To: Design. Subject: new triple beam balance for schools.

School laboratories want a balance that works without power and that pupils can read and understand. We'll build 10,000 a year. Works cost is to stay under €55.

What it must do:
- Read to 0.1 g and weigh up to at least 2.3 kg. For everyday weighings up to 500 g, there should be nothing loose to fetch.
- Carry a 1 litre flask about 220 mm tall on a pan at least 130 mm across. Wet glassware goes on it.
- Give the same reading within 0.1 g when a full load stands 25 mm off the pan's centre.
- Settle within 3 s at any load.
- Let the user correct the zero by at least 1.5 g either way.
- Weigh a sample hung in a beaker under the balance, for density work. That needs 180 mm clear between bench and underside.

Where it lives:
- It's carried daily between bench and store. The shelf space is 600 mm long, 200 mm deep and 180 mm high; anything that lifts the balance may come off for storage.
- One pupil carries it, so no more than 3.2 kg.
- The weighing mechanism must stay engaged when the balance is tilted in the hands.
- Schools chain their equipment down. Provide the standard 3 x 7 mm cable-lock slot.
- Teachers will set the zero and nothing else: no topping up, no oiling.

Who makes it: a light-metal die caster with a press shop and small lathes. Two limits apply. Castings over 400 mm long must leave the die in one straight pull, because the large machine has no room for slides. Final assembly is done with hand tools; press work has to be finished on the bench beforehand.

## Design

**Where the range comes from**

A 220 mm flask must stand on the pan, and the balance must store in 180 mm of height. A pan hung in a stirrup needs the beam above the flask, so it can't meet both. The pan goes on top, above everything else. That costs me a linkage to keep it level.

The beam obeys mass x travel = reading x short arm. I take a 66 mm short arm and three bars with about 176 mm of free length.
- Front bar, 10 g: a 4.23 g rider over 156 mm (10 x 66 / 156). Each 0.1 g is 1.56 mm, which the eye can split.
- Rear bar, 100 g: 44.0 g over ten steps of 15 mm.
- Middle bar, 500 g: 253.85 g over five steps of 26 mm.

On the middle bar, 0.1 g is only 0.1 x 66 / 253.85 = 0.026 mm of travel. Nobody sets that by eye, so the two larger poises drop into milled notches under a spring pawl. Only the rider slides freely.

The bars cover 610 g. Reaching 2.3 kg on them needs a poise of 2200 x 66 / 130 = 1.12 kg, a third of the permitted mass. Instead, loose weights hang on two studs 223 mm from the fulcrum, where 296 g counts as 1000 g. Two of these and one of 148 g lie in troughs in the base. With the two large ones hung, capacity is 2610 g.

The troughs are only 3 mm deep, and a 296 g weight that drops out of a tilted balance can fall on a pupil's foot. A rubber strap, hooked into two slots in the deck, therefore crosses each weight. It is 16 x 1.5 mm and stretched by a tenth. At about 3 MPa that gives 16 x 1.5 x 0.1 x 3 = 7 N at each end, so 14 N hold a weight of 2.9 N. The weight is drawn out from under it by its tab, while the other hand holds the base: at a friction of 0.5 the strap alone rubs with 14 x 0.5 = 7 N, and about 28 x 48 / 245 = 5.5 N at that height would tip the balance over on its legs. Slack, the strap still ends 20 mm below the poises.

**Friction at the fulcrum**

At capacity the fulcrum carries the 2.61 kg sample, 0.59 kg of weights and about 1 kg of moving parts: roughly 41 N. The moment of 0.1 g at the short arm is 0.065 N mm. A ball bearing with a 5 mm bore drags with about 0.5 x 0.0015 x 41 x 5 = 0.15 N mm, so it would hide the division. I use knife edges in bought agate Vs, which run dry.

The four knives are O1 tool steel at 60 HRC, ground to 60 degrees. Each edge lies on its shank's axis, so a turn while pressing doesn't change the arm. Knife edges and stud seats share one plane, which keeps the sensitivity from changing with load. Lift is limited to 0.8 mm at most, by a stainless cover's lip over each fulcrum knife and by the floor of the pan yoke's slot under each load knife. The V is 2.3 mm deep, so a tilted balance stays engaged.

**Keeping the pan level**

The short arm, a stem under the pan, a check rod and a fixed post form a parallelogram. The rod is 66 mm between pins and runs 79 mm below the knives. A full load 25 mm off centre puts 25.6 x 25 / 79 = 8.1 N into it. If one pin is 0.01 mm too high, the rod slopes by 0.01 / 66 and leaves 0.0012 N on the pan, or 0.12 g. Casting tolerances can't hold that. The fixed pin therefore sits in an eccentric with 0.6 mm throw, which moves it 0.01 mm a degree and is then locked. The rod is hardened 420 strip, and its flat-sided eyes roll on the pins without oil.

The worst load, 26 N at the pan's rim, gives 25 N in the rod. The M6 post feels it 37 mm below its lock nut: 25 x 37 / 10.7 = 86 MPa at the thread root, a quarter of the 375 MPa or so at which drawn 11SMnPb30 yields.

**Stopping the swing**

An oil dashpot damps well but needs topping up and spills when carried. I hang a 1 mm aluminium vane from the pointer, between two magnets 4 mm apart. It has 1.5 mm clear on each side and no drag at rest. The tower that holds the magnets also stops the pointer at 1.2 degrees, 6 mm each way at 286 mm.

For zero, a brass knob of about 29 g runs on an M6 x 0.75 thread at the beam's short end. From mid travel it moves 4.6 mm each way: 29 x 4.6 / 66 = 2.0 g. A leaf spring loads the thread.

Ballast under the pan brings the finished balance level near mid travel. With slugs of 2.3 g alone it could be level up to 1.1 g away, which leaves 0.9 g on one side. Up to three slugs of 0.7 g therefore fill the steps between, and it is level within 0.35 g of mid travel.

**Standing high, storing low**

A fixed stand with 180 mm under it already fills the shelf height. Three 12 mm aluminium legs screw into the base and come off by hand. The two long ones have M10 threads and the short one M8, so they can't be mixed. If the whole 54 N of balance and load stood on the short leg, its 6.2 mm neck would see 54 x 36 / 23.4 = 83 MPa, well under the 240 MPa yield of 6061-T6. Without legs the balance stands on its rim. The hook for hung samples ends above the underside, so it can stay in.

**Making 10,000 a year**

The base, 508 mm long, is an aluminium die casting with 2.5 mm walls. Its sides lean 11 degrees, and troughs and slots all face the single pull. The slanted leg threads are drilled and tapped in a jig afterwards. Beam and tower are also aluminium castings, each with one slide. The beam's notches are milled and its knife seats reamed in line through both walls. The two yokes and the poise hooks are zinc castings, tapped afterwards.

The heavy metal in poises and weights comes to about 0.85 kg. In brass at about €8/kg that is near €7, an eighth of the cost aim. Bright free-cutting steel bar costs a fifth of that, so I saw the blocks and fillings from bar, and coat or enclose them. One moulded ABS shell serves all three weights.

A block sawn 0.3 mm long is 30 x 25 x 0.3 x 0.00785 = 1.8 g heavy. Each notched poise and each weight therefore has a chamber of stainless shot behind a set screw, to trim the finished piece up or down.

Covers, rod, vane, rider, pawls and slugs are stamped, and so are the weights' straps, from 1.5 mm rubber sheet. Stem, post, studs, knob and legs are turned. Scales are engraved white film. Agates, magnets, dowels, shot and screws are bought.

**Order of assembly**

On the bench, the post is screwed into the fulcrum yoke, the check rod is pinned into the stem, and the knives are pressed into the beam. The beam also gets its scales, poises, rider, knob and vane there. The yoke then goes on the base. The stem comes up from below, the eccentric takes the rod's free end, and the pan yoke screws on to the stem. The beam is lowered into both yokes; agates go in from the sides and covers from above. Tower, hook, cup with ballast, pan, labels, legs and weights follow. The straps' ends are folded and drawn through the deck with pliers. Calibration comes last, on finished pieces. The stack of slugs is chosen only after the poises' shot, which shifts the zero too.

**Check against the brief**

The model doesn't yet have the changes called for below: stronger magnets, stainless knives and check pins, a shifted lock slot and straps that unhook.

- Capacity: met, 2610 g, with 610 g on the bars alone.
- Reading to 0.1 g: the scale gives 1.56 mm a division; I estimate 0.8 mm at the pointer. To be tested.
- Pan: met, 150 mm, 304 stainless, open above.
- Load 25 mm off centre: estimated error 0.05 g. To be tested, and it depends on setting the eccentric to within a third of a degree. Its lock screw must be snug by then, as the 0.03 mm of play it takes up is worth three degrees.
- Settling in 3 s: missed. I estimate 1 to 2.5 s empty, 4 s at 610 g and 16 s at 2610 g. Before release, stronger magnets must bring 610 g within 3 s, tested so that the empty beam doesn't creep. At 2610 g they won't suffice, as one free swing takes over 8 s and a stiffer beam would blur 0.1 g, so the buyer must say before release whether it may take longer with weights hung.
- Zero: met by calculation, 2.0 - 0.35 = 1.65 g either way at worst, if the trial of the knob's outer stop confirms its travel.
- Clearance below: met, 209 mm.
- Storage: met without legs, 528 x 150 mm and 157 mm high with the pan at the top of its swing.
- Mass: met, about 2.9 kg.
- Engagement when tilted: met by geometry. Each loose weight is strapped into its trough. That the strap holds it at any tilt, also when the rubber has aged, is to be tested before release.
- Cable lock: the slot is met, cast 3.3 x 7.3 mm to allow for the powder coat. Hung weights come down to about 13 mm above the deck beside it, with 9 mm between them. Common lock heads are bigger, so the slot must move along the deck, clear of the weights.
- No oiling or topping up: met for bearings and damping. But the O1 knives and the check pins are bare, and the pan's rim drips just over the fulcrum knives. Unoiled they'd rust, so both must be of hardened stainless steel.
- Straight pull and hand-tool assembly: met.
- Cost: not costed, which must be done before release. Sawn steel bar instead of brass, and one shell for all three weights, serve it.

Weak spots, which I accept unless a change or trial is named:
- The pan's screw faces the beam and needs an offset driver.
- The studs have no flats for a spanner.
- A strapped weight takes two hands to draw out or put back, or the balance can tip over. With pupils that can't stay: one end of each strap must unhook by hand, to free the weight without a pull.
- The rider has no trim, so its strip must be selected to 1% of thickness.
- The shot only just covers the saw's tolerance. An h11 bar can make a large weight another 2.4 g light, so the sawn length must be set for each batch of bar.
- The small pawl centres its poise fully only up to a friction of about 0.35. Paint on paint may exceed that, and 0.15 mm off the notch is 0.1 g. If a trial shows more, heel and toe need a slide film.
- The knob's outer stop and the check rod's side play need trials.

design.py (build123d, millimetres) builds the pieces and their assembly, and ends with product, the parts list, where each made piece names the folder of its shop programs. Its other words: bodies: what moves as one, the first standing still; joins: how the copies of a body hold; joints: a tree, each at 0 in the pose drawn; holds_by: the pair that keeps a setting, or hand, or load; stops: copies that meet at the end of a range; loops: pins that close a linkage; order: each copy with the way it comes from, and how far; show: about six seconds of the product at work; bends: pressed aside as the other moves; carries: the load of its use; yearly: how many are made in a year; spec: the ratings, loads, sizes and flows of such a product. Part 1 of 2:

FILE: design.py
"""Triple beam balance, 2610 g x 0.1 g, on three legs. x runs from the pan's axis toward the pointer."""
from functools import cache
from math import cos, degrees, radians, sin, tan

from build123d import *


UP = (Align.CENTER, Align.CENTER, Align.MIN)
DOWN = (Align.CENTER, Align.CENTER, Align.MAX)
CUT = Mode.SUBTRACT
PITCH = {2.5: 0.45, 3: 0.5, 4: 0.7, 5: 0.8, 6: 1, 8: 1.25, 10: 1.5}
SMALL_HOLE, SCREW_HOLE = 2.9, 3.4  # clearance for M2.5 and M3

# Lever. Heights count from the base's underside
LIFT = 209  # floor to base
KNIFE_H = 114  # both knife edges and the studs' seats lie in this plane
ARM = 66  # load knife to fulcrum
STUD_ARM = 223  # fulcrum to the studs' grooves: 296 g there count 1000 g
SWING = 1.2  # degrees each way
CHECK_Z = -79  # check rod below the knife edges

# Base
WALL, SIDE_DRAFT = 2.5, 11
BASE_X0, BASE_HALF, BASE_TAPER, NOSE_X, NOSE_R = -45, 47.5, 3, 412, 31
RIM_W, RIM_T, RIM_SLOPE, RIM_DRAFT = 10, 2.5, 10, 0.5
DECK_H, PEDESTAL_H, STEP_H = 21, 65, 77.5
STEP_X0, STEP_X1, DECK_X0, DECK_X1 = 46.5, 83, 93.5, 388
STEM_HOLE = 18.5
POST_HOLE, YOKE_SCREW_Y = 12.5, 13
TROUGH_X, TROUGH_R = [123 + 50 * i for i in range(3)], 19.5
LOCK_X, LOCK_SLOT = 282, (7.3, 3.3)  # Kensington security slot, 7 x 3 under the powder coat
SLOT_X0, SLOT_W = 324, 5
LABEL_X, LABEL_H, LABEL_SIZE, LABEL_T = 27, 33, (67, 31), 0.3
RULER_X, RULER_L, RULER_W, RULER_MM = 245, 318, 8, 300
FILM, TICK_W, TICK_DEPTH = 0.5, 0.3, 0.3

# Legs
LEG_D, LONG_LEG, SHORT_LEG = 12, 252, 208  # shoulder to the middle of the round tip
LEG_THREAD, LEG_THREAD_L = {LONG_LEG: 10, SHORT_LEG: 8}, 12  # each length has its own thread, so that legs can't be mixed
LEG_RELIEF = {10: (7.7, 3), 8: (6.2, 2)}
TIP_COLLAR, TIP_PLUG, TIP_TIGHT = 2, (6, 8), 0.6
FEET = [((-22, -70), 90, 11, LONG_LEG), ((-22, 70), -90, 11, LONG_LEG), ((424, 0), 180, 10, SHORT_LEG)]  # place, way it leans, splay, length
LEG_BOSS_WALL, LEG_RIB_T = 3.5, 2

# Beam, about the fulcrum's edge
HEAD_X0, HEAD_X1, HEAD_HALF, HEAD_WALL = -96, 20.5, 26, 3
HEAD_Z0, NOSE_TOP, HUMP_TOP, HUMP_X = -12, 2.5, 17.5, (-56, -26)
BAR_X0, BAR_X1, BAR_Z0, BAR_T, BAR_DRAFT = 29, 205, -4.5, 4, 1
BARS = {"front": (-23, 8.5), "middle": (0, 13), "rear": (23, 18.5)}  # y, top
BRIDGE_T, BRIDGE_TOP, BOSS_X1, STUD_Y = 4, 20, 213, 23
POINTER_X1, POINTER_W, POINTER_TOP, SCOOP_X = 286, 7, 13, 249
UNDERSIDE = [(HEAD_X0 - 40, HEAD_Z0), (-8, HEAD_Z0), (14, BAR_Z0), (BOSS_X1 + 1, BAR_Z0), (BOSS_X1 + 4, 0), (POINTER_X1 + 40, 0)]
NOTCH_DEPTH, STOP_W, STOP_H, STOP_GAP = 1.2, 3, 1.4, 0.25  # at its stop a poise's pawl is still in the end notch
STRIP_X0, STRIP_X1 = 30.5, 201
STRIPS = {"front": (-3.1, 7.9), "middle": (1.5, 8), "rear": (7, 8)}  # lower edge, height

# Knives and bearings
KNIFE_D, KNIFE_ANGLE, KNIFE_EDGE_L, KNIFE_SLANT = 8, 60, 6.3, 15
SHANK_D, SHANK_L, SHANK_TIGHT, SHANK_RELIEF = 5, 6.2, 0.016, (4.6, 0.8)
SPOT_D, SPOT_Y, KNIFE_BOSS_R = 9, 25.5, 5  # the spot faces that seat the knives' collars
AGATE_W, AGATE_H, AGATE_T, AGATE_CROWN, AGATE_PLAY, V_DEPTH, V_ANGLE = 12, 6.5, 4.5, 12, 0.2, 2.3, 110
PLATE_T, END_PLAY = 0.5, 0.2
BLOCK_W, BLOCK_Y0, BLOCK_Y1, BLOCK_Z0, BLOCK_TOP = 18.4, 29, 35, -22.5, 6.2
KNIFE_SLOT_W, KNIFE_SLOT_Z, POCKET_DRAFT = 7, -4.7, 1.1
KNIFE_Y = BLOCK_Y1 - PLATE_T - END_PLAY
COVER_T, COVER_R, COVER_DEPTH, COVER_Z0, COVER_SCREW_Z, COVER_GAP = 0.8, 0.8, 8, -25, -18.5, 0.2
KNIFE_LIFT = 0.8  # under the cover's lip: a lifted knife stays in its V and behind its friction plate

# Yokes, about their knife's edge
FORK_T, FORK_W = 5.5, 10
FOOT_R, FOOT_Z = 16, STEP_H - KNIFE_H
DISC_R, DISC_Z, SEAT_Z = 12.3, -43, -19.5
STEM_D, CLEVIS_W, CLEVIS_H = 8, 2, 5
STEM_TOP, STEM_END, STEM_THREAD, STEM_THREAD_L = DISC_Z + 8, CHECK_Z - 11, 5, 8.5
POST_D, POST_TOP, POST_END, POST_THREAD, POST_THREAD_L = 12, FOOT_Z + 11, CHECK_Z - 8, 6, 19
PIN_D, PIN_L, PIN_TIGHT = 2, 12, 0.01
ROD_T, ROD_W, ROD_EYE = 1.5, 7, (2.1, 2.4)
THROW, JOURNAL_D, JOURNAL_L, JOURNAL_PLAY, ECCENTRIC_HEX, LOCK_SCREW_Y = 0.6, 6, 4.9, 0.03, (8, 3), -3.5
HOOK_WIRE, HOOK_R, HOOK_SHANK, HOOK_IN, HOOK_BEND, HOOK_STRAIGHT = 3, 5, 9, 5.5, (45, 190), 3

# Poises: mass x travel = reading x ARM
POISE_X0, POISE_DRAFT, POISE_GAP, POISE_Z0, LIP_T, LIP_DROP, WEB_T = 30, 2, 0.3, -4.9, 2.8, 3, 5.8
POISES = {  # length, cap over the bar, notch pitch, notches, block length, width and height, its middle in y, screws in x
    "middle": dict(l=43, cap=6.5, pitch=26, notches=6, block=(43, 30, 25), block_y=0, screws=(-15, 15)),  # 253.85 g
    "rear": dict(l=21, cap=4.5, pitch=15, notches=11, block=(21.6, 16, 8), block_y=2, screws=(-5.5, 5.5)),  # 44.00 g
}
POISE_SCREW_L, BLOCK_FLOOR, BLOCK_BORE = 12, 5.5, 6
HOLLOW_D, HOLLOW_DEPTH, HOLLOW_Y = 17, 19.55, 4  # lightens the large block, and brings its weight under the bar
HEEL_L, TOE_L, PAD_H, ROOF_H = 3.8, 3.5, 1.4, 2.3  # the poise rides on heel and toe, which bridge a notch
PAWLS = {"middle": (0.3, 15), "rear": (0.1, 7)}  # thickness, free length; seated, they press with 1.9 and 0.23 N
PAWL_IN = {"middle": 19.5, "rear": 5.5}  # nose from the toe's end; the large one carries most of its poise, near the middle, so that the toe stays down
NOSE_RADIUS, NOSE_LEG = {"middle": 1.5, "rear": 1.25}, {"middle": 2.4, "rear": 2.2}
PAWL_W, PAWL_TAIL, PAWL_SLOPE, NOSE_ANGLE = 3.3, 4, 2, 55
RIVET_D, RIVET_HEAD, RIVET_IN = 1.2, (2, 0.3), 2.2

# Adjusting chambers. The finished poises and weights are brought to their mass, up or down, with stainless steel shot behind a plug
CHAMBERS = {"large": (10, 6.2, 8), "small": (5, 6.5, 5)}  # thread, depth of the shot, length of the plug
CHAMBER_DEPTH = {"middle": 21, "rear": 18.5, "filling": 18.7}
SHOT_DENSITY = 0.0045  # g/mm3, as poured

# Rider
RIDER_L, RIDER_T, RIDER_R, RIDER_TRAVEL, RIDER_X = 19, 0.8, 0.8, 156, 38.5
RIDER_BACK, RIDER_CURL_Z, RIDER_LIP, RIDER_NIB, RIDER_HEM = 2.6, -6.5, 6.4, 5.3, -3.6
TONGUE_L, TONGUE_W, TONGUE_Z, TONGUE_SLIT, TONGUE_X, TONGUE_ANGLE = 15, 1.6, 1, 1, -8, 2.7  # friction tongue

# Zero knob, studs and vane
KNOB_Z, KNOB_GAP, KNOB_D, KNOB_L, KNURL_D, KNURL_L = -5, 2, 15, 16.5, 16, 7
KNURL_TEETH, KNURL_DEPTH = 40, 0.35
KNOB_THREAD, KNOB_PITCH, KNOB_SHANK, KNOB_RELIEF = 6, 0.75, 15.4, (4.8, 2)
KNOB_THREAD_L, KNOB_NECK, FLARE_D, FLARE_Z, KNOB_TIP_D, KNOB_OUT = 11.4, (3.6, 2), 5, 14.4, 2.6, 9.25
WELL_W, LEAF_L, LEAF_W, LEAF_T, LEAF_R = 3.6, 43, 1.8, 0.5, 4
STUD_NECK_D, STUD_D, STUD_THREAD_L, STUD_X0 = 2.5, 5.5, 9, -6.5
VANE_T, VANE_SCREWS, LAP_X = 1, [(277, 6.5), (282.8, 6.5)], 273.5
VANE = [(264, -0.5), (264, -53.5), (277, -53.5), (269, -83), (282, -83), (288, -60), (288, -26), (279.5, -18), (279.5, 1.5), (286, 1.5), (286, 11),
        (273.8, 11), (273.8, -0.5)]  # cut back where it passes the tower's lower stop

# Tower, from the middle of its open face's foot
TOWER_X, TOWER_H, TOWER_HALF, TOWER_FOOT_HALF, TOWER_WALL = 338.5, 125.5, 10, 19, 2.2
TOWER_WAIST, TOWER_BELLY, TOWER_DEPTH, TOWER_FOOT_L = 74, 14, 26.5, 51
TOWER_SCREW_X, CARRIER_SCREW_Z, TOWER_STOP_X = 30, 24, 9
CARRIER_T, CARRIER_GAP, CARRIER_X, CARRIER_TOP, MAGNET_AT = 1, 10, (0.5, 22), 62, (10, 40)
ZERO_R = 12.5

# Pan group, about the load knife's edge
PAN_D, PAN_T, PAN_RIM, PAN_TOP = 150, 1, 7.5, 41.5
CUP_R, CUP_NECK_R, CUP_TOP, CUP_WALL, CUP_LEDGE, CUP_SCREW_Z = 28.2, 14, 27.5, 2.2, 17.5, 22
HUB_R, HUB_T, HUB_DEPTH = 25.7, 1.5, PAN_TOP - PAN_T - CUP_LEDGE - 0.05
BALLAST_D, BALLAST_BORE, CORE_L = 20, 5.5, 25.6
SLUG_T, SLUGS = 1, 3  # 2.3 g each; as many go in as level the empty balance with the knob at mid travel
FINE_SLUG_T, FINE_SLUGS = 0.3, 3  # 0.7 g each; up to three fill the steps between

# Attachment weights, from the closed end
WEIGHT_D, WEIGHT_L, WEIGHT_WALL, WEIGHT_H, WEIGHT_DRAFT = 37, 62, 2.3, 36.5, 0.5
FILL_D, HEAVY_L, LIGHT_L = 30, 49.15, 22.5  # bright bar, h11; the weights come to 295.96 and 147.98 g
LEDGE_Z, LEDGE_W, PLUG_HOLE = 52.5, 0.45, 10.5
SHELL_EDGE, CAP_T, CAP_DOME, GATE_FLAT = 1.5, 2.2, 2.5, 0.5
TAB_T, TAB_W, TAB_OUT, TAB_EYE, TAB_HEAD = 1.5, 14, 17, 7, 24
EYE_SINK = 8.6  # from both faces, deep enough to meet, so that the eye hangs on one sharp edge
STRAP_W, STRAP_T, STRAP_NOTCH, STRAP_END, STRAP_SLOT = 16, 1.5, 3, 5, (3, 11)  # a strap's notched ends hook into two slots in the deck


def tand(angle):
    return tan(radians(angle))


def tapped(at, along, size, length, through=False, pitch=None):
    """A tapped hole, drilled three pitches deeper than its length."""
    lead = pitch or PITCH[size]
    hole = dict(at=at, along=along, d=round(size - lead + 0.001, 2), depth=length + 3 * lead, tap=size, tap_depth=length + 2 * lead * through)
    return hole | ({"pitch": pitch} if pitch else {})


def reamed(at, along, size, depth):
    return dict(at=at, along=along, d=round(size - 0.2, 1), depth=depth, ream=size)


def chamber(at, along, size, depth):
    thread = CHAMBERS[size][0]
    return tapped(at, along, thread, depth - 1.6 * PITCH[thread]) | {"depth": depth}


def drilled(blank, holes):
    with BuildPart() as part:
        add(blank)
        for hole in holes:
            mouth = Plane(hole["at"], z_dir=hole["along"])
            r = hole.get("ream", hole["d"]) / 2
            with Locations(mouth):
                Cylinder(r, hole["depth"], align=UP, mode=CUT)
                if "tap" in hole:
                    Cylinder(hole["tap"] / 2, hole["tap_depth"], align=UP, mode=CUT)
            with Locations(mouth.offset(hole["depth"])):
                Cone(r, 0, r / tand(59), align=UP, mode=CUT)
    return part.part


def turned(profile):
    """A solid of revolution about z through (radius, z) or (radius, z, corner radius)."""
    with BuildPart() as part:
        with BuildSketch(Plane.XZ):
            add(outline(profile))
        revolve(axis=Axis.Z)
    return part.part


def outline(points):
    """A face through (x, y) or (x, y, corner radius)."""
    with BuildSketch() as sketch:
        with BuildLine():
            Polyline(*[p[:2] for p in points], close=True)
        make_face()
        for x, y, *r in points:
            if any(r):
                fillet(sketch.vertices().sort_by_distance((x, y, 0))[0], r[0])
    return sketch.face()


def prism(points, plane, amount, taper=0, both=False, edges=0):
    """An outline extruded from a plane with draft; edges rounds all but those of its foot."""
    with BuildPart() as part:
        extrude(points if isinstance(points, Face) else outline(points), amount=abs(amount), dir=(0, 0, 1))
        if taper:
            draft(part.faces().filter_by(lambda f: abs(f.normal_at().Z) < 0.5), Plane.XY, taper)
        if edges:
            fillet(part.edges().filter_by(lambda e: e.center().Z > 0.01), edges)
        if both or amount < 0:
            mirror(about=Plane.XY, mode=Mode.ADD if both else Mode.REPLACE)
    return plane.location * part.part


def cored(at, d, depth):
    """The tapered lead that is cast where a thread is cut later."""
    return Pos(at) * turned([(0, 0), (d / 2, 0), (d / 2 - abs(depth) * tand(1.5), depth), (0, depth)])


def rect(x0, x1, y0, y1, r=0):
    return [(x0, y0, r), (x1, y0, r), (x1, y1, r), (x0, y1, r)]


def mirrored(half):
    """An outline from its half at x > 0."""
    return [*half, *[(-x, *rest) for x, *rest in reversed(half) if x]]


# ---- Base and legs


def base_plan(grow, corner=0):
    half, r, a = BASE_HALF + grow, NOSE_R + grow, radians(BASE_TAPER)
    x, y = NOSE_X + r * sin(a), r * cos(a)
    knee = x - (half - y) / tan(a)
    with BuildSketch() as plan:
        with BuildLine():
            FilletPolyline((BASE_X0 - grow, half), (knee, half), (x, y), radius=400 + grow)
            ThreePointArc((x, y), (NOSE_X + r, 0), (x, -y))
            FilletPolyline((x, -y), (knee, -half), (BASE_X0 - grow, -half), radius=400 + grow)
            Line((BASE_X0 - grow, -half), (BASE_X0 - grow, half))
        make_face()
        if corner:
            fillet(plan.vertices().group_by(Axis.X)[0], corner)
    return plan.face()


@cache
def base_body(inset):
    """Pedestal, step and deck, made smaller all round by inset."""
    edge = 1.5 if inset else 2.5
    crest, root, nose = edge + 2, 2 + inset, NOSE_X + NOSE_R + 10
    side = [(BASE_X0 - 10, -10), (nose, -10), (nose, 3 - inset), (DECK_X1 + 24, DECK_H - inset, 115 - inset),
            (DECK_X0 - 0.85 * inset, DECK_H - inset, root), (STEP_X1 - 0.85 * inset, STEP_H - inset, crest),
            (STEP_X0 + 1 + inset, STEP_H - inset, crest), (STEP_X0 + inset, PEDESTAL_H - inset, root), (BASE_X0 - 10, PEDESTAL_H - inset)]
    with BuildPart() as body:
        add(prism(base_plan(-inset), Plane.XY, STEP_H + 1, SIDE_DRAFT))
        add(prism(side, Plane.XZ, 60, both=True), mode=Mode.INTERSECT)
        walls = [f for f in body.faces() if abs(f.normal_at().Z - sin(radians(SIDE_DRAFT))) < 1e-3]
        tops = [e for f in body.faces() if abs(f.normal_at().Y) < 1e-6 and f.normal_at().Z > 0 for e in f.edges()]
        fillet({e for f in walls for e in f.edges() if e in tops and e.center().Z > 1}, edge)
    return body.part


def leg_seat(foot, heading, splay, length):
    """The plane of a leg's shoulder in the base; its z runs up the leg."""
    way = Vector(sin(radians(splay)), 0, cos(radians(splay))).rotate(Axis.Z, heading)
    return Plane(Vector(*foot, LEG_D / 2 - LIFT) + way * length, z_dir=way)


LEG_SEATS = [leg_seat(*foot) for foot in FEET]
LEG_SIZES = [LEG_THREAD[foot[-1]] for foot in FEET]
BASE_HOLES = [*[tapped(tuple(s.origin), tuple(s.z_dir), size, LEG_THREAD_L + PITCH[size]) | {"depth": LEG_THREAD_L + 2.6 * PITCH[size]} for s, size in zip(LEG_SEATS, LEG_SIZES)],
              dict(at=(ARM, 0, STEP_H), along=(0, 0, -1), d=POST_HOLE, depth=WALL + 1),
              *[dict(at=(ARM, y, STEP_H), along=(0, 0, -1), d=SCREW_HOLE, depth=WALL + 1) for y in (-YOKE_SCREW_Y, YOKE_SCREW_Y)]]


def troughs(grow, half):
    r, z = TROUGH_R + grow, WEIGHT_H + TROUGH_R - WEIGHT_D / 2
    roll = turned([(0, -half - 1), (r - 4, -half - 1), (r, -half), (r, half), (r - 4, half + 1), (0, half + 1)])
    return [Location((x, 0, z), (90, 0, 0)) * roll for x in TROUGH_X]


@cache
def base_casting():
    with BuildPart() as room:
        add(base_body(WALL))
        add(troughs(WALL, BASE_HALF), mode=CUT)
        for seat, size in zip(LEG_SEATS, LEG_SIZES):  # leg bosses, ribbed to the walls
            middle, r = seat.origin + seat.z_dir * LEG_THREAD_L / 2, size / 2 + LEG_BOSS_WALL
            with BuildPart(mode=CUT):
                with Locations((middle.X, middle.Y, seat.origin.Z - 2)):
                    Cone(r, r + 25 * tand(2), 25, align=UP)
                split(bisect_by=seat)
            rib = outline(mirrored([(LEG_RIB_T / 2, seat.origin.Z + 3), (LEG_RIB_T / 2 + 25 * tand(1.5), seat.origin.Z + 28)]))
            add(prism(rib, Plane.XZ.shift_origin((middle.X, 0, 0)), BASE_HALF, both=True), mode=CUT)
            add(prism(rib, Plane.YZ.offset(middle.X).shift_origin((middle.X, middle.Y, 0)), 60 if middle.X > 0 else -60), mode=CUT)
    with BuildPart() as base:
        add(prism(base_plan(RIM_W, 2), Plane.XY, RIM_T, RIM_DRAFT))
        add(prism(base_plan(RIM_W - RIM_T * tand(RIM_DRAFT), RIM_W + 3), Plane.XY.offset(RIM_T), 2, 90 - RIM_SLOPE))
        add(base_body(0))
        fillet(base.edges(Select.NEW), 1.5)
        add(room.part, mode=CUT)
        add(troughs(0, WEIGHT_L / 2 + 0.3), mode=CUT)
        with BuildSketch(Plane.XY.offset(DECK_H - WALL - 1)):
            with Locations((SLOT_X0, 0)):  # it ends at the tower's screw: slid fully back, the tower is in its place
                SlotOverall(TOWER_X + TOWER_SCREW_X + SLOT_W / 2 - SLOT_X0, SLOT_W, align=(Align.MIN, Align.CENTER))
            with Locations((LOCK_X, 0)):
                RectangleRounded(*LOCK_SLOT, 1)
            with Locations(*[(x + side * (WEIGHT_D + STRAP_T) / 2, 0) for x in TROUGH_X for side in (-1, 1)]):
                RectangleRounded(*STRAP_SLOT, 1)
        extrude(amount=WALL + 2, mode=CUT)
        with Locations((0, 0, PEDESTAL_H)):
            Cylinder(STEM_HOLE / 2, 2 * WALL + 2, mode=CUT)
        for seat, size in zip(LEG_SEATS, LEG_SIZES):  # cored leads for the threads
            middle = seat.origin + seat.z_dir * LEG_THREAD_L / 2
            add(cored((middle.X, middle.Y, seat.origin.Z - 2), size - PITCH[size] - 2.2, LEG_THREAD_L + 2), mode=CUT)
    return base.part


def make_base():
    return drilled(base_casting(), BASE_HOLES)


def make_leg(length):
    r, t, (neck, relief), end = LEG_D / 2, LEG_THREAD[length] / 2, LEG_RELIEF[LEG_THREAD[length]], TIP_COLLAR - length
    rod = turned([(0, end), (r, end), (r, -0.2), (r - 0.2, 0), (neck / 2, 0), (neck / 2, relief), (t, relief), (t, LEG_THREAD_L - 1), (t - 1, LEG_THREAD_L), (0, LEG_THREAD_L)])
    return drilled(rod, [dict(at=(0, 0, end), along=(0, 0, 1), d=TIP_PLUG[0], depth=TIP_PLUG[1] + 1)])


def make_long_leg():
    return make_leg(LONG_LEG)


def make_short_leg():
    return make_leg(SHORT_LEG)


def make_leg_tip():
    r, plug, top = LEG_D / 2, (TIP_PLUG[0] + TIP_TIGHT) / 2, TIP_COLLAR + TIP_PLUG[1]
    with BuildPart() as tip:
        Sphere(r)
        split(bisect_by=Plane.XY, keep=Keep.BOTTOM)
        add(turned([(0, 0), (r, 0), (r, TIP_COLLAR), (plug, TIP_COLLAR), (plug - 0.1, top - 1), (plug - 0.6, top), (0, top)]))
    return tip.part

# ---- Yokes, bearings and check rod


def bearing_seat(way):
    """The pocket for agate and friction plate and the knife's slot, on the +y side. way: 1 for a V that opens upward, -1 downward."""
    z0, z1 = sorted((way * V_DEPTH, way * (V_DEPTH - AGATE_H)))
    floor, half = BLOCK_Y1 - PLATE_T - AGATE_T - AGATE_PLAY, AGATE_W / 2 + 0.1
    lean = (PLATE_T + AGATE_T / 2) * tand(POCKET_DRAFT)  # the agate's crown touches the drafted wall at its middle
    z0, z1 = (z0 - lean, z1 + 0.3) if way > 0 else (z0 - 0.3, z1 + lean)
    mouth = Plane.XZ.offset(-BLOCK_Y1)
    with BuildPart() as seat:
        add(prism(rect(-half - 0.05, half + 0.05, z0, z1, 0.4), mouth, BLOCK_Y1 - floor, POCKET_DRAFT))
        add(prism(rect(-KNIFE_SLOT_W / 2, KNIFE_SLOT_W / 2, KNIFE_SLOT_Z if way < 0 else -2, BLOCK_TOP + 2, 0.5), mouth, BLOCK_Y1 - BLOCK_Y0 + 1, 1.2))
    return seat.part


def window(points, half, taper):
    """An opening along x, drafted from both sides."""
    return [prism(points, Plane.YZ.offset(side * half), -side * half, taper) for side in (1, -1)]


def fork(bottom, corner, way):
    """Two arms with a bearing block on each."""
    out, inner = BLOCK_Y1 - 0.6, BLOCK_Y0 + 0.4
    with BuildPart() as part:
        add(prism(mirrored([(out, bottom, corner), (out, BLOCK_Z0 + 7)]), Plane.YZ, FORK_W / 2, 2, True))
        add(window(mirrored([(inner, bottom + FORK_T, corner - FORK_T), (inner, 0)]), FORK_W / 2, 2), mode=CUT)
        with BuildPart(mode=Mode.PRIVATE) as block:
            add(prism(rect(BLOCK_Y0, BLOCK_Y1, BLOCK_Z0, BLOCK_TOP, 0.5), Plane.YZ, BLOCK_W / 2, 1, True))
            add(bearing_seat(way), mode=CUT)
        add([block.part, Rot(0, 0, 180) * block.part])
    return part.part

COVER_HOLES = [tapped((0, side * BLOCK_Y1, COVER_SCREW_Z), (0, -side, 0), 2.5, BLOCK_Y1 - BLOCK_Y0, True) for side in (1, -1)]
FULCRUM_HOLES = [*COVER_HOLES, tapped((0, 0, FOOT_Z), (0, 0, 1), POST_THREAD, 12.5, True),
                 *[tapped((0, y, FOOT_Z), (0, 0, 1), 3, FORK_T + 0.5, True) for y in (-YOKE_SCREW_Y, YOKE_SCREW_Y)]]
PAN_YOKE_HOLES = [*COVER_HOLES, tapped((0, 0, SEAT_Z), (0, 0, -1), STEM_THREAD, SEAT_Z - DISC_Z + 0.5, True)]
STEM_HOLES = [tapped((0, 0, STEM_END), (0, 0, 1), HOOK_WIRE, 6, True), reamed((0, -STEM_D / 2, CHECK_Z), (0, 1, 0), PIN_D - PIN_TIGHT, STEM_D + 1)]
POST_HOLES = [reamed((THROW, -POST_D / 2, CHECK_Z), (0, 1, 0), JOURNAL_D, POST_D + 1),
              tapped((THROW, LOCK_SCREW_Y, POST_END), (0, 0, 1), 3, CHECK_Z - JOURNAL_D / 2 - POST_END + 0.5, True)]
ECCENTRIC_HOLES = [reamed((-THROW, 0, JOURNAL_L), (0, 0, -1), PIN_D - PIN_TIGHT, JOURNAL_L + ECCENTRIC_HEX[1] + 1)]


def fulcrum_pin():
    return cored((0, 0, FOOT_Z), 4.8, 10.5)


def pan_yoke_pin():
    return cored((0, 0, SEAT_Z), 4.1, DISC_Z - SEAT_Z + 1.5)


@cache
def fulcrum_casting():
    top = FOOT_Z + 12.5
    with BuildPart() as yoke:
        add(fork(FOOT_Z + 0.3, 17.5, 1))
        add(turned([(0, FOOT_Z), (FOOT_R, FOOT_Z), (FOOT_R, FOOT_Z + 3, 0.8), (5.5, FOOT_Z + 3.8, 1), (5.5, top - 0.3, 0.5), (0, top)]))
        add(fulcrum_pin(), mode=CUT)
    return yoke.part


def make_fulcrum_yoke():
    """Its two screws are reached from below on the finished balance; their play lets the vane be centred between the magnets."""
    return drilled(fulcrum_casting(), FULCRUM_HOLES)


@cache
def pan_yoke_casting():
    with BuildPart() as yoke:
        add(fork(DISC_Z + 0.3, 24, -1))
        add(turned([(0, DISC_Z - 0.4), (DISC_R, DISC_Z, 0.5), (DISC_R, DISC_Z + 2.8, 0.5), (4.8, DISC_Z + 3.3, 1),
                    (4.8, SEAT_Z - 5.3, 1), (DISC_R, SEAT_Z - 4.8, 0.5), (DISC_R, SEAT_Z), (0, SEAT_Z)]))
        add(pan_yoke_pin(), mode=CUT)
    return yoke.part


def make_pan_yoke():
    return drilled(pan_yoke_casting(), PAN_YOKE_HOLES)


def post_profile(d, top, end, size, length):
    r, t = d / 2, size / 2
    return [(0, top), (t - 0.7, top), (t, top - 0.7), (t, top - length - 2), (r, top - length - 2 - (r - t)), (r, end), (0, end)]


STEM = post_profile(STEM_D, STEM_TOP, STEM_END, STEM_THREAD, STEM_THREAD_L)
POST = post_profile(POST_D, POST_TOP, POST_END, POST_THREAD, POST_THREAD_L)


def make_pan_stem():
    """The check rod is pinned into it on the bench, in a V block under a press. It then goes up through the base,
    and the pan yoke is screwed on to it by hand, to a depth gauge, with thread lock."""
    with BuildPart() as stem:
        add(turned(STEM))
        with BuildSketch(Plane.YZ):  # window for the check rod
            with Locations((0, CHECK_Z)):
                SlotOverall(2 * CLEVIS_H, CLEVIS_W, rotation=90)
        extrude(amount=STEM_D, both=True, mode=CUT)
    return drilled(stem.part, STEM_HOLES)


def make_anchor_post():
    """Screwed into the yoke to a gauge on the bench, and locked there by its nut."""
    with BuildPart() as post:
        add(turned(POST))
        with Locations((0, 0, CHECK_Z + CLEVIS_H)):
            Box(POST_D, CLEVIS_W, CHECK_Z + CLEVIS_H - POST_END, align=DOWN, mode=CUT)
    return drilled(post.part, POST_HOLES)


def make_eccentric():
    """It carries the fixed check pin. A spanner from below turns it with the rod in place, 0.01 mm a degree, until a load
    reads the same at both sides of the pan; a set screw from below locks it. Drawn out, it frees the rod's end."""
    r, (flats, head) = (JOURNAL_D - JOURNAL_PLAY) / 2, ECCENTRIC_HEX
    with BuildPart() as eccentric:
        with BuildSketch():
            RegularPolygon(flats / 2, 6, major_radius=False)
        extrude(amount=-head)
        add(turned([(0, 0), (r, 0), (r, JOURNAL_L - 0.3), (r - 0.3, JOURNAL_L), (0, JOURNAL_L)]))
    return drilled(eccentric.part, ECCENTRIC_HOLES)


def make_check_rod():
    """Its eyes have flat, hard sides, square to its length. Pushed or pulled, they roll on the pins (0.02 mm over
    the swing) and don't slide, so that the force stays in line with the pins' centres: 0.05 g with 2610 g 25 mm off centre."""
    with BuildPart() as rod:
        with BuildSketch():
            SlotCenterToCenter(ARM, ROD_W)
            with GridLocations(ARM, 0, 2, 1):
                Rectangle(*ROD_EYE, mode=CUT)
        extrude(amount=ROD_T)
    return rod.part


def make_hook():
    """Screwed into the stem with thread lock."""
    with BuildPart() as hook:
        with BuildLine():
            shank = Line((0, 0), (0, -HOOK_SHANK))
            neck = JernArc(shank @ 1, shank % 1, HOOK_R, HOOK_BEND[0])
            slope = Line(neck @ 1, neck @ 1 + (neck % 1) * HOOK_STRAIGHT)
            eye = JernArc(slope @ 1, slope % 1, HOOK_R, -HOOK_BEND[1])
            Line(eye @ 1, eye @ 1 + (eye % 1) * HOOK_STRAIGHT)
        with BuildSketch(Plane.XZ):
            Circle(HOOK_WIRE / 2)
        sweep()
    return hook.part


KNIFE_SEAT = SPOT_Y - KNIFE_Y  # the collar's face, from the tip


def make_knife():
    """Its edge lies on its shank's axis, x, so that a turn in pressing doesn't change the arm. It is pressed by its collar
    up to the spot face, and meets the friction plate with its tip only, at the origin."""
    r, shank, (neck, relief), end = KNIFE_D / 2, (SHANK_D + SHANK_TIGHT) / 2, SHANK_RELIEF, KNIFE_SEAT - SHANK_L
    rise = KNIFE_D * tand(KNIFE_ANGLE / 2)
    with BuildPart() as knife:
        add(Rot(0, 90, 0) * turned([(0, 0), (r, -r * tand(KNIFE_SLANT)), (r, KNIFE_SEAT), (neck / 2, KNIFE_SEAT), (neck / 2, KNIFE_SEAT - relief),
                                    (shank, KNIFE_SEAT - relief), (shank, end + 0.4), (shank - 0.4, end), (0, end)]))
        add(prism([(0, 0), (KNIFE_D, rise), (-KNIFE_D, rise), (-KNIFE_D, -rise), (KNIFE_D, -rise)], Plane.YZ.offset(-KNIFE_EDGE_L), KNIFE_D), mode=CUT)
    return knife.part


def make_agate():
    """Its back is crowned, so that it rocks in its pocket until the V bears along the whole edge."""
    mouth = V_DEPTH * tand(V_ANGLE / 2)
    with BuildPart() as agate:
        add(prism(mirrored([(AGATE_W / 2, V_DEPTH - AGATE_H, 0.5), (AGATE_W / 2, V_DEPTH, 0.5), (mouth, V_DEPTH), (0, 0)]), Plane.XY, AGATE_T))
        with Locations(Location((0, V_DEPTH - AGATE_H + AGATE_CROWN, AGATE_T / 2), (0, 90, 0))):
            Cylinder(AGATE_CROWN, 2 * AGATE_W, mode=Mode.INTERSECT)
    return agate.part


PLATE = rect(-AGATE_W / 2, AGATE_W / 2, V_DEPTH - AGATE_H, V_DEPTH, 0.6)


def make_friction_plate():
    return prism(PLATE, Plane.XY, PLATE_T)


COVER_HALF, COVER_TOP = BLOCK_W / 2 + 0.4, BLOCK_TOP + 0.3  # inside the flanges
COVER_CHIN = [(0, COVER_Z0 - 0.9, 13), (COVER_HALF - COVER_R, COVER_Z0 + 2.6, 0.5)]
COVER_SIDE_Z = (COVER_Z0 + 3.5, COVER_TOP - COVER_R - COVER_GAP)
COVER_LIP = COVER_TOP - KNIFE_D / 2 - KNIFE_LIFT  # turned down from the top flange, behind the block


def flange(length, lip=0):
    """A bearing cover's flange with its bend, about the start of the bend, which runs along y."""
    r, out = COVER_R, COVER_R + COVER_T
    end = [(out, COVER_DEPTH), (r, COVER_DEPTH)]
    if lip:
        end = [(out, COVER_DEPTH, out - 0.001), (r - lip, COVER_DEPTH), (r - lip, COVER_DEPTH - COVER_T), (r, COVER_DEPTH - COVER_T, r - 0.001)]
    return prism([(0, 0), (out, 0, out - 0.001), *end, (r, COVER_T, r - 0.001), (0, COVER_T)], Plane.XZ, -length)


def make_bearing_cover():
    """Its outer face lies on z = 0, and y runs up the yoke."""
    x, (y0, y1), top = COVER_HALF - COVER_R, COVER_SIDE_Z, COVER_TOP - COVER_R
    with BuildPart() as cover:
        with BuildSketch():
            add(outline(mirrored([*COVER_CHIN, (x, top)])))
            with Locations((0, COVER_SCREW_Z)):
                Circle(SMALL_HOLE / 2, mode=CUT)
        extrude(amount=COVER_T)
        add([Pos(x, y0) * flange(y1 - y0), Location((-x, y1), 180) * flange(y1 - y0), Location((x - COVER_GAP, top), 90) * flange(2 * (x - COVER_GAP), COVER_LIP)])
    return cover.part


# ---- Beam


def cup_opening(grow):
    r = 19.5 + grow
    with BuildPart() as opening:
        with Locations((-ARM, 0, 0)):
            add(turned([(0, HEAD_Z0 - 1), (r + 0.5 * (1 if grow else -1) - 0.8 * bool(grow), HEAD_Z0 - 1), (r, NOSE_TOP + 1 - grow / 2, 8), (r + 20, HUMP_TOP + 4 - grow / 2), (0, HUMP_TOP + 4 - grow / 2)]))
    return opening.part


def head_body(inset, taper=1):
    """The humped head, made smaller by inset."""
    (x0, x1), low, high = HUMP_X, NOSE_TOP - inset * 0.8, HUMP_TOP - inset * 0.8
    with BuildPart() as head:
        add(prism(rect(HEAD_X0 + inset, HEAD_X1 - inset, inset - HEAD_HALF, HEAD_HALF - inset), Plane.XY.offset(HEAD_Z0), HUMP_TOP - HEAD_Z0 + 1, taper))
        side = [(HEAD_X0 - 1, HEAD_Z0 - 1), (HEAD_X1 + 1, HEAD_Z0 - 1), (HEAD_X1 + 1, high), (x1 + inset / 4, high, 70 - inset), (x0 + inset / 4, low, 6 + inset), (HEAD_X0 - 1, low)]
        add(prism(side, Plane.XZ, HEAD_HALF + 1, both=True), mode=Mode.INTERSECT)
        fillet([e for e in head.edges() if e.center().Z > HEAD_Z0 + 1 and (abs(e.center().Y) > 1 or not HEAD_X0 + 5 < e.center().X < HEAD_X1 - 5)], 1 if inset else 1.5)
    return head.part


def scoop(way):
    """One of the two hollows in the pointer's face that leave its index line."""
    with BuildPart() as part:
        with Locations(Location((SCOOP_X, -POINTER_W / 2 - 4.4, POINTER_TOP / 2 + way * 7.5), (0, 90, 0))):
            add(turned([(0, -4), (2.5, -4), (8.1, 6, 20), (8.1, LAP_X - SCOOP_X + 1), (0, LAP_X - SCOOP_X + 1)]))
    return part.part


def vane_lap():
    """The flat on the pointer's end that seats the vane."""
    return prism(rect(LAP_X - 0.3, POINTER_X1 + 3, -2, POINTER_TOP + 3), Plane.XZ.offset(8), -8 - VANE_T / 2, 2)


def upright(x0, x1, y, width, top, edges):
    return prism(rect(x0, x1, y - width / 2, y + width / 2), Plane.XY.offset(BAR_Z0), top - BAR_Z0, BAR_DRAFT, edges=edges)


def knife_boss():
    """The metal over the load knives' seats, behind the covers."""
    with BuildPart() as boss:
        with Locations(Location((-ARM, 0, 0), (90, 0, 0))):
            Cylinder(KNIFE_BOSS_R, 2 * HEAD_HALF)
        add(prism(rect(HEAD_X0, 0, 0.1 - HEAD_HALF, HEAD_HALF - 0.1), Plane.XY.offset(HEAD_Z0), HUMP_TOP - HEAD_Z0, 1), mode=Mode.INTERSECT)
    return boss.part


def travel(bar):
    return POISES[bar]["pitch"] * (POISES[bar]["notches"] - 1)


def poise_stops(bar):
    """The square shoulders on top of a bar that meet heel and toe."""
    y, top = BARS[bar]
    inset = (top - POISE_Z0) * tand(POISE_DRAFT) - STOP_GAP
    spans = [(BAR_X0 - 2, POISE_X0 + inset), (POISE_X0 + POISES[bar]["l"] + travel(bar) - inset, BAR_X1 + 2)]
    return [prism(rect(*x, y - STOP_W / 2, y + STOP_W / 2), Plane.XY.offset(top - 0.5), STOP_H + 0.5, BAR_DRAFT, edges=0.3) for x in spans]


@cache
def beam_casting():
    well = HEAD_X0 + HEAD_WALL + WELL_W
    with BuildPart() as room:
        add(head_body(HEAD_WALL, 2))
        add(cup_opening(2.5), mode=CUT)
        roof = Plane.XY.offset(HUMP_TOP)
        grow = (HUMP_TOP - HEAD_Z0) * tand(2)
        add(prism(rect(well - grow, -ARM - 14, -HEAD_HALF, HEAD_HALF), roof, HEAD_Z0 - HUMP_TOP, 2), mode=CUT)  # wall of the leaf's well
        for x in (-ARM, 0):  # pads for the knives
            for y in (-HEAD_HALF, HEAD_HALF):
                add(prism(rect(x - 6.5, x + 6.5, y - 7.5, y + 7.5), roof, HEAD_Z0 - HUMP_TOP, 2), mode=CUT)
    with BuildPart() as beam:
        add([head_body(0), knife_boss()])
        add(room.part, mode=CUT)
        add(cup_opening(0), mode=CUT)
        for name, (y, top) in BARS.items():
            add(upright(HEAD_X1 - 2.5, BAR_X1 + 2.5, y, BAR_T, top, 0.8 if name == "front" else 0.4))
            add(upright(HEAD_X1 - 2.7, BAR_X0, y, 5.2, min(top + 0.5, HUMP_TOP - 2), 1))  # root
            add(poise_stops(name) if name in POISES else upright(BAR_X0 - 2.2, BAR_X0, y, 6.6, top + 1.2, 0.5))  # stops; a collar for the rider
        add(upright(BAR_X1, BAR_X1 + BRIDGE_T, 0, 2 * STUD_Y + 5.5, BRIDGE_TOP, 1.2))
        for y in (-STUD_Y, STUD_Y):
            add(upright(BAR_X1 + 0.5, BOSS_X1, y, 7.4, 9.5, 1))
        with BuildPart():
            add(upright(BAR_X1 + 1.5, POINTER_X1 + 0.08, 0, POINTER_W + 0.16, POINTER_TOP, 0.6))
            for hollow in (scoop(1), scoop(-1), vane_lap()):
                add(hollow, mode=CUT)
        add(below_beam(), mode=CUT)
    return beam.part


def below_beam():
    return prism([*UNDERSIDE, (UNDERSIDE[-1][0], -60), (UNDERSIDE[0][0], -60)], Plane.XZ, 80, both=True)


STUD_Z = -STUD_NECK_D / 2
BEAM_HOLES = [*[reamed((x, -HEAD_HALF, 0), (0, 1, 0), SHANK_D, 2 * HEAD_HALF + 1) for x in (-ARM, 0)],  # each through both walls, in line
              tapped((HEAD_X0, 0, KNOB_Z), (1, 0, 0), KNOB_THREAD, 11, True, KNOB_PITCH),
              *[tapped((BOSS_X1, y, STUD_Z), (-1, 0, 0), 3, 5.2) for y in (-STUD_Y, STUD_Y)],
              *[tapped((x, VANE_T / 2, z), (0, 1, 0), 2.5, 3, True) for x, z in VANE_SCREWS]]


def notches(bar):
    poise = POISES[bar]
    return [POISE_X0 + poise["l"] - PAWL_IN[bar] + i * poise["pitch"] for i in range(poise["notches"])]


def make_beam():
    with BuildPart() as beam:
        add(drilled(beam_casting(), BEAM_HOLES))
        with Locations(*[Location((x, side * SPOT_Y, 0), (-side * 90, 0, 0)) for x in (-ARM, 0) for side in (1, -1)]):
            Cylinder(SPOT_D / 2, 1, align=UP, mode=CUT)
        for bar in POISES:
            y, top = BARS[bar]
            with BuildSketch(Plane.XZ.offset(-y)):
                with Locations(*[(x, top - NOTCH_DEPTH + 2**0.5) for x in notches(bar)]):
                    Rectangle(2, 2, rotation=45)
            extrude(amount=BAR_T / 2, both=True, mode=CUT)
    return beam.part


def scale_ticks(bar):
    """(x, y0, y1) of each tick, from the strip's lower edge."""
    top = STRIPS[bar][1] - 0.5
    if bar == "front":
        return [(RIDER_X + RIDER_TRAVEL * i / 100, top - (4.5 if i % 10 == 0 else 3.4 if i % 5 == 0 else 2.4), top) for i in range(101)]
    poise = POISES[bar]
    return [(POISE_X0 + poise["l"] / 2 + i * poise["pitch"], top - 4, top) for i in range(poise["notches"])]


def engraved(points, ticks):
    with BuildPart() as strip:
        add(prism(points, Plane.XY, FILM))
        with BuildSketch(Plane.XY.offset(FILM)):
            add([Pos(x, (y0 + y1) / 2) * Face.make_rect(TICK_W, y1 - y0) for x, y0, y1 in ticks])
        extrude(amount=-TICK_DEPTH, mode=CUT)
    return strip.part


def strip_outline(bar):
    return rect(STRIP_X0, STRIP_X1, 0, STRIPS[bar][1], 1)


def make_front_scale():
    return engraved(strip_outline("front"), scale_ticks("front"))


def make_middle_scale():
    return engraved(strip_outline("middle"), scale_ticks("middle"))


def make_rear_scale():
    return engraved(strip_outline("rear"), scale_ticks("rear"))


RULER = rect(-RULER_L / 2, RULER_L / 2, 0, RULER_W, 0.5)
RULER_TICKS = [(i - RULER_MM / 2, 0.5, 5.5 if i % 10 == 0 else 3.8 if i % 5 == 0 else 2.3) for i in range(RULER_MM + 1)]
LABEL = rect(-LABEL_SIZE[0] / 2, LABEL_SIZE[0] / 2, -LABEL_SIZE[1] / 2, LABEL_SIZE[1] / 2, 0.5)


def make_ruler():
    return engraved(RULER, RULER_TICKS)


def make_rating_label():
    return prism(LABEL, Plane.XY, LABEL_T)


# ---- Poises, about the middle of their length on their bar's centre plane, at the knife edges' height

WEB_Y = BAR_T / 2 + POISE_GAP
WEB_SCREW_Y = WEB_Y + WEB_T / 2 - 0.2


def poise_body(bar):
    poise, top = POISES[bar], BARS[bar][1]
    front = -WEB_Y - LIP_T - (top - POISE_Z0) * (tand(POISE_DRAFT) - tand(BAR_DRAFT))
    with BuildPart() as body:
        add(prism(rect(-poise["l"] / 2, poise["l"] / 2, front, WEB_Y + WEB_T), Plane.XY.offset(POISE_Z0), top + poise["cap"] - POISE_Z0, POISE_DRAFT))
        fillet([e for e in body.edges() if e.center().Z > POISE_Z0 + 1], 0.5)
    return body.part


def pawl_places(bar):
    """x of the pawl's rivet, of the end of its pad, and of its nose."""
    nose = POISES[bar]["l"] / 2 - PAWL_IN[bar]
    return nose - PAWLS[bar][1] - RIVET_IN, nose - PAWLS[bar][1], nose


def poise_room(bar):
    """The slot for the bar, open to the front under the lip, less heel, toe and the pawl's pad."""
    l, top, pad = POISES[bar]["l"], BARS[bar][1], pawl_places(bar)[1]
    roof, lean, heel, toe = top + ROOF_H, tand(BAR_DRAFT), HEEL_L - l / 2, l / 2 - TOE_L
    side = lambda z: WEB_Y - (z - BAR_Z0) * lean
    lip = top - LIP_DROP
    with BuildPart() as room:
        add(prism([(-12, POISE_Z0 - 1), (side(POISE_Z0 - 1), POISE_Z0 - 1), (side(roof), roof), (-side(roof), roof), (-side(lip), lip), (-12, lip)], Plane.YZ, l, both=True))
        add(prism([(-l, top), (heel, top, 0.4), (heel + 0.2, top + PAD_H), (pad, top + PAD_H), (pad + 0.4, roof + 1), (toe - 0.4, roof + 1), (toe, top, 0.4), (l, top), (l, roof + 2), (-l, roof + 2)],
                  Plane.XZ, WEB_Y + 1, both=True), mode=CUT)
    return room.part

def poise_casting(bar, rivet):
    """rivet: the profile of the stud that holds the pawl, down from its pad."""
    poise, top = POISES[bar], BARS[bar][1]
    with BuildPart() as hook:
        add(poise_body(bar))
        add(poise_room(bar), mode=CUT)
        add(Pos(pawl_places(bar)[0], 0, top + PAD_H) * turned(rivet))
        face = hook.faces().filter_by(GeomType.PLANE).filter_by(lambda f: f.normal_at().Y < -0.9).sort_by(Axis.Y)[0]
        crown, apex = top + poise["cap"] + 1, top - LIP_DROP + 0.5
        with BuildSketch(Plane((0, face.center().Y, face.center().Z), x_dir=(1, 0, 0), z_dir=face.normal_at())):  # the V that points at the scale
            add(outline(mirrored([(0, apex - face.center().Z), (4, crown - face.center().Z)])))
        extrude(amount=-0.5, mode=CUT)
    return hook.part


def poise_holes(bar):
    return [tapped((x, WEB_SCREW_Y, POISE_Z0), (0, 0, 1), 3, 7.5) for x in POISES[bar]["screws"]]


def make_poise(bar):
    t, (head, height) = PAWLS[bar][0], RIVET_HEAD
    peened = [(0, 0), (RIVET_D / 2, 0), (RIVET_D / 2, -t), (head / 2, -t), (head / 2, -t - height, height / 2), (0, -t - height)]
    return drilled(poise_casting(bar, peened), poise_holes(bar))

def pawl_line(bar):
    """The corners (x, z) of the pawl's middle line, and the radius of its bends."""
    t, top, (_, pad, nose) = PAWLS[bar][0], BARS[bar][1], pawl_places(bar)
    r, steep, slope, level = NOSE_RADIUS[bar] - t / 2, tand(NOSE_ANGLE), tand(PAWL_SLOPE), top + PAD_H - t / 2
    apex = top - NOTCH_DEPTH + NOSE_RADIUS[bar] * 2**0.5 - r / cos(radians(NOSE_ANGLE))
    run = (level - (nose - pad) * slope - apex) / (steep - slope)
    tip = (nose + NOSE_LEG[bar] * cos(radians(NOSE_ANGLE)), apex + NOSE_LEG[bar] * sin(radians(NOSE_ANGLE)))
    return [(pad - PAWL_TAIL, level), (pad, level), (nose - run, apex + run * steep), (nose, apex), tip], r


def make_pawl(bar):
    """A leaf whose nose draws the poise into the notch without play. It lifts by itself, wherever the poise is pushed."""
    corners, r = pawl_line(bar)
    with BuildPart() as pawl:
        with BuildSketch(Plane.XZ):
            with BuildLine():
                FilletPolyline(*corners, radius=r)
            trace(line_width=PAWLS[bar][0])
        extrude(amount=PAWL_W / 2, both=True)
        with Locations((pawl_places(bar)[0], 0, corners[0][1])):
            Cylinder(RIVET_D / 2, 1, mode=CUT)
    return pawl.part


def block_section(bar):
    (_, w, h), y = POISES[bar]["block"], POISES[bar]["block_y"]
    return rect(y - w / 2, y + w / 2, POISE_Z0 - h, POISE_Z0, 0.5)


BLOCK_CHAMBERS = {"middle": chamber((-14, -8, POISE_Z0), (0, 0, -1), "large", CHAMBER_DEPTH["middle"]),  # opens upward, between the front and the middle bar
                  "rear": chamber((POISES["rear"]["block"][0] / 2, -2, POISE_Z0 - POISES["rear"]["block"][2] / 2), (-1, 0, 0), "small", CHAMBER_DEPTH["rear"])}


def make_poise_block(bar):
    """Screwed under the poise, it keeps it on the bar."""
    l, _, h = POISES[bar]["block"]
    with BuildPart() as block:
        add(prism(block_section(bar), Plane.YZ, l / 2, both=True))
        with Locations(*[Location((x, WEB_SCREW_Y, POISE_Z0 - h), (180, 0, 0)) for x in POISES[bar]["screws"]]):
            CounterBoreHole(SCREW_HOLE / 2, BLOCK_BORE / 2, h - BLOCK_FLOOR)
        if bar == "middle":
            with Locations((0, HOLLOW_Y, POISE_Z0 - h)):
                Cylinder(HOLLOW_D / 2, HOLLOW_DEPTH, align=UP, mode=CUT)
    return drilled(block.part, [BLOCK_CHAMBERS[bar]])


def make_large_poise():
    return make_poise("middle")


def make_small_poise():
    return make_poise("rear")


def make_large_pawl():
    return make_pawl("middle")


def make_small_pawl():
    return make_pawl("rear")


def make_large_poise_block():
    return make_poise_block("middle")


def make_small_poise_block():
    return make_poise_block("rear")


RIDER_CURL = (RIDER_BACK + BAR_T / 2) / 2 - 0.001
RIDER_LOW = RIDER_CURL_Z - RIDER_CURL


def rider_body(hem):
    """hem: the corners of the section's lower end, from its inside to its outside."""
    t, r, back, front, top, half = RIDER_T, RIDER_R, RIDER_BACK, -BAR_T / 2, BARS["front"][1], RIDER_L / 2
    section = [(front, RIDER_LIP), (front, top, r), (back, top, r), (back, RIDER_LOW, RIDER_CURL), *hem,
               (back + t, RIDER_LOW - t, RIDER_CURL + t), (back + t, top + t, r + t), (front - t, top + t, r + t), (front - t, RIDER_LIP)]
    z0, z1, tip = TONGUE_Z - TONGUE_W / 2, TONGUE_Z + TONGUE_W / 2, TONGUE_X + TONGUE_L
    with BuildPart() as rider:
        add(prism(section, Plane.YZ, half, both=True))
        add(prism(mirrored([(0.3, RIDER_NIB), (1.3, RIDER_LIP)]), Plane.XZ.offset(-front), t))
        add(prism(rect(TONGUE_X, tip + TONGUE_SLIT, z0 - TONGUE_SLIT, z1 + TONGUE_SLIT), Plane.XZ.offset(-back), -t), mode=CUT)
        drop = TONGUE_L * tand(TONGUE_ANGLE)
        add(prism([(TONGUE_X, back), (tip, back - drop), (tip, back + t - drop), (TONGUE_X, back + t)], Plane.XY.offset(z0), TONGUE_W))
    return rider.part


def make_rider():
    """It is hung on the bar with its hem open, and the hem is then curled shut over a former."""
    t, front = RIDER_T, -BAR_T / 2
    return rider_body([(front, RIDER_LOW, RIDER_CURL), (front, RIDER_HEM), (front - t, RIDER_HEM), (front - t, RIDER_LOW - t, RIDER_CURL + t)])


# ---- Zero knob, studs and vane


def make_zero_knob():
    """Its shoulder is at z = 0, and the shank points to +z. The flared tip is screwed in under the lifted leaf.
    At the end of the travel the leaf drops into the neck and stops the flare, so that knob and leaf keep each other in."""
    r, k, t, (neck, relief), (waist, width) = KNOB_D / 2, KNURL_D / 2, KNOB_THREAD / 2, KNOB_RELIEF, KNOB_NECK
    with BuildPart() as knob:
        add(turned([(0, -KNOB_L), (k - 0.6, -KNOB_L), (k, 0.6 - KNOB_L), (k, KNURL_L - KNOB_L - 0.5), (r, KNURL_L - KNOB_L), (r, -0.4), (r - 0.4, 0),
                    (neck / 2, 0), (neck / 2, relief), (t, relief), (t, KNOB_THREAD_L), (waist / 2, FLARE_Z - width), (waist / 2, FLARE_Z),
                    (FLARE_D / 2, FLARE_Z), (FLARE_D / 2, FLARE_Z + 0.3), (KNOB_TIP_D / 2, KNOB_SHANK), (0, KNOB_SHANK)]))
        with BuildSketch(Plane.XY.offset(-KNOB_L)):
            with PolarLocations(k, KNURL_TEETH):
                RegularPolygon(KNURL_DEPTH, 4)
        extrude(amount=KNURL_L, mode=CUT)
    return knob.part


LEAF_ROOF = NOSE_TOP - HEAD_WALL * 0.8
LEAF_RISE = LEAF_ROOF - LEAF_T - KNOB_Z - KNOB_THREAD / 2


def make_knob_spring():
    """A shallow V: its ends bear on the roof of the well, and its middle rubs on the knob's shank."""
    half = LEAF_L / 2
    return prism([(-half, LEAF_RISE), (0, 0, LEAF_R + LEAF_T), (half, LEAF_RISE), (half, LEAF_RISE + LEAF_T), (0, LEAF_T, LEAF_R), (-half, LEAF_RISE + LEAF_T)], Plane.XY, LEAF_W / 2, both=True)


STUD = [(0, STUD_X0 - STUD_THREAD_L + 1), (1.1, STUD_X0 - STUD_THREAD_L + 1), (1.5, STUD_X0 - STUD_THREAD_L + 1.4), (1.5, STUD_X0 + 1), (STUD_D / 2, STUD_X0 + 2.3),
        (STUD_D / 2, -2.5), (STUD_NECK_D / 2, 0), (2.3, 2), (2.3, 3.8), (1.6, 4.5), (0, 4.5)]


def make_weight_stud():
    """The V groove fixes the weight's arm, which the thread sets and the nut locks."""
    return turned(STUD)


def make_vane():
    with BuildPart() as vane:
        with BuildSketch():
            add(outline([(*p, 1) for p in VANE]))
            with Locations(*VANE_SCREWS):
                Circle(SMALL_HOLE / 2, mode=CUT)
        extrude(amount=VANE_T)
    return vane.part


# ---- Tower


def tower_front(inset):
    """Half of the outline of the tower's open face."""
    top, foot = TOWER_HALF - inset, TOWER_FOOT_HALF - inset
    return [(foot, inset), (foot, TOWER_BELLY + 16, 150 - inset), (top, TOWER_WAIST - 8, 50 + inset), (top, TOWER_H - inset, top - 0.01)]


@cache
def tower_body(inset):
    d, foot = TOWER_DEPTH - inset, TOWER_FOOT_L - inset
    side = [(-1, -5), (foot + 1.5, -5), (foot - 7.5, 27, 120), (d + 0.5, 66, 60), (d - 1, TOWER_H + 2 - inset, 21 - inset), (-1, TOWER_H + 2 - inset)]
    front = tower_front(inset)
    if not inset:
        front[0] = (TOWER_FOOT_HALF, -3)
    with BuildPart() as body:
        add(prism(mirrored(front), Plane.YZ, TOWER_FOOT_L + 5, 1))
        add(prism(side, Plane.XZ, TOWER_FOOT_HALF + 1, both=True), mode=Mode.INTERSECT)
        split(bisect_by=Plane.XY)
        back = [f for f in body.faces() if abs(f.normal_at().Y) < 1e-6 and f.normal_at().X > 0.1]
        fillet([e for f in back for e in f.edges() if sum(e in g.edges() for g in back) == 1 and e.center().Z > inset + 1.5], 1 if inset else 2)
    return body.part
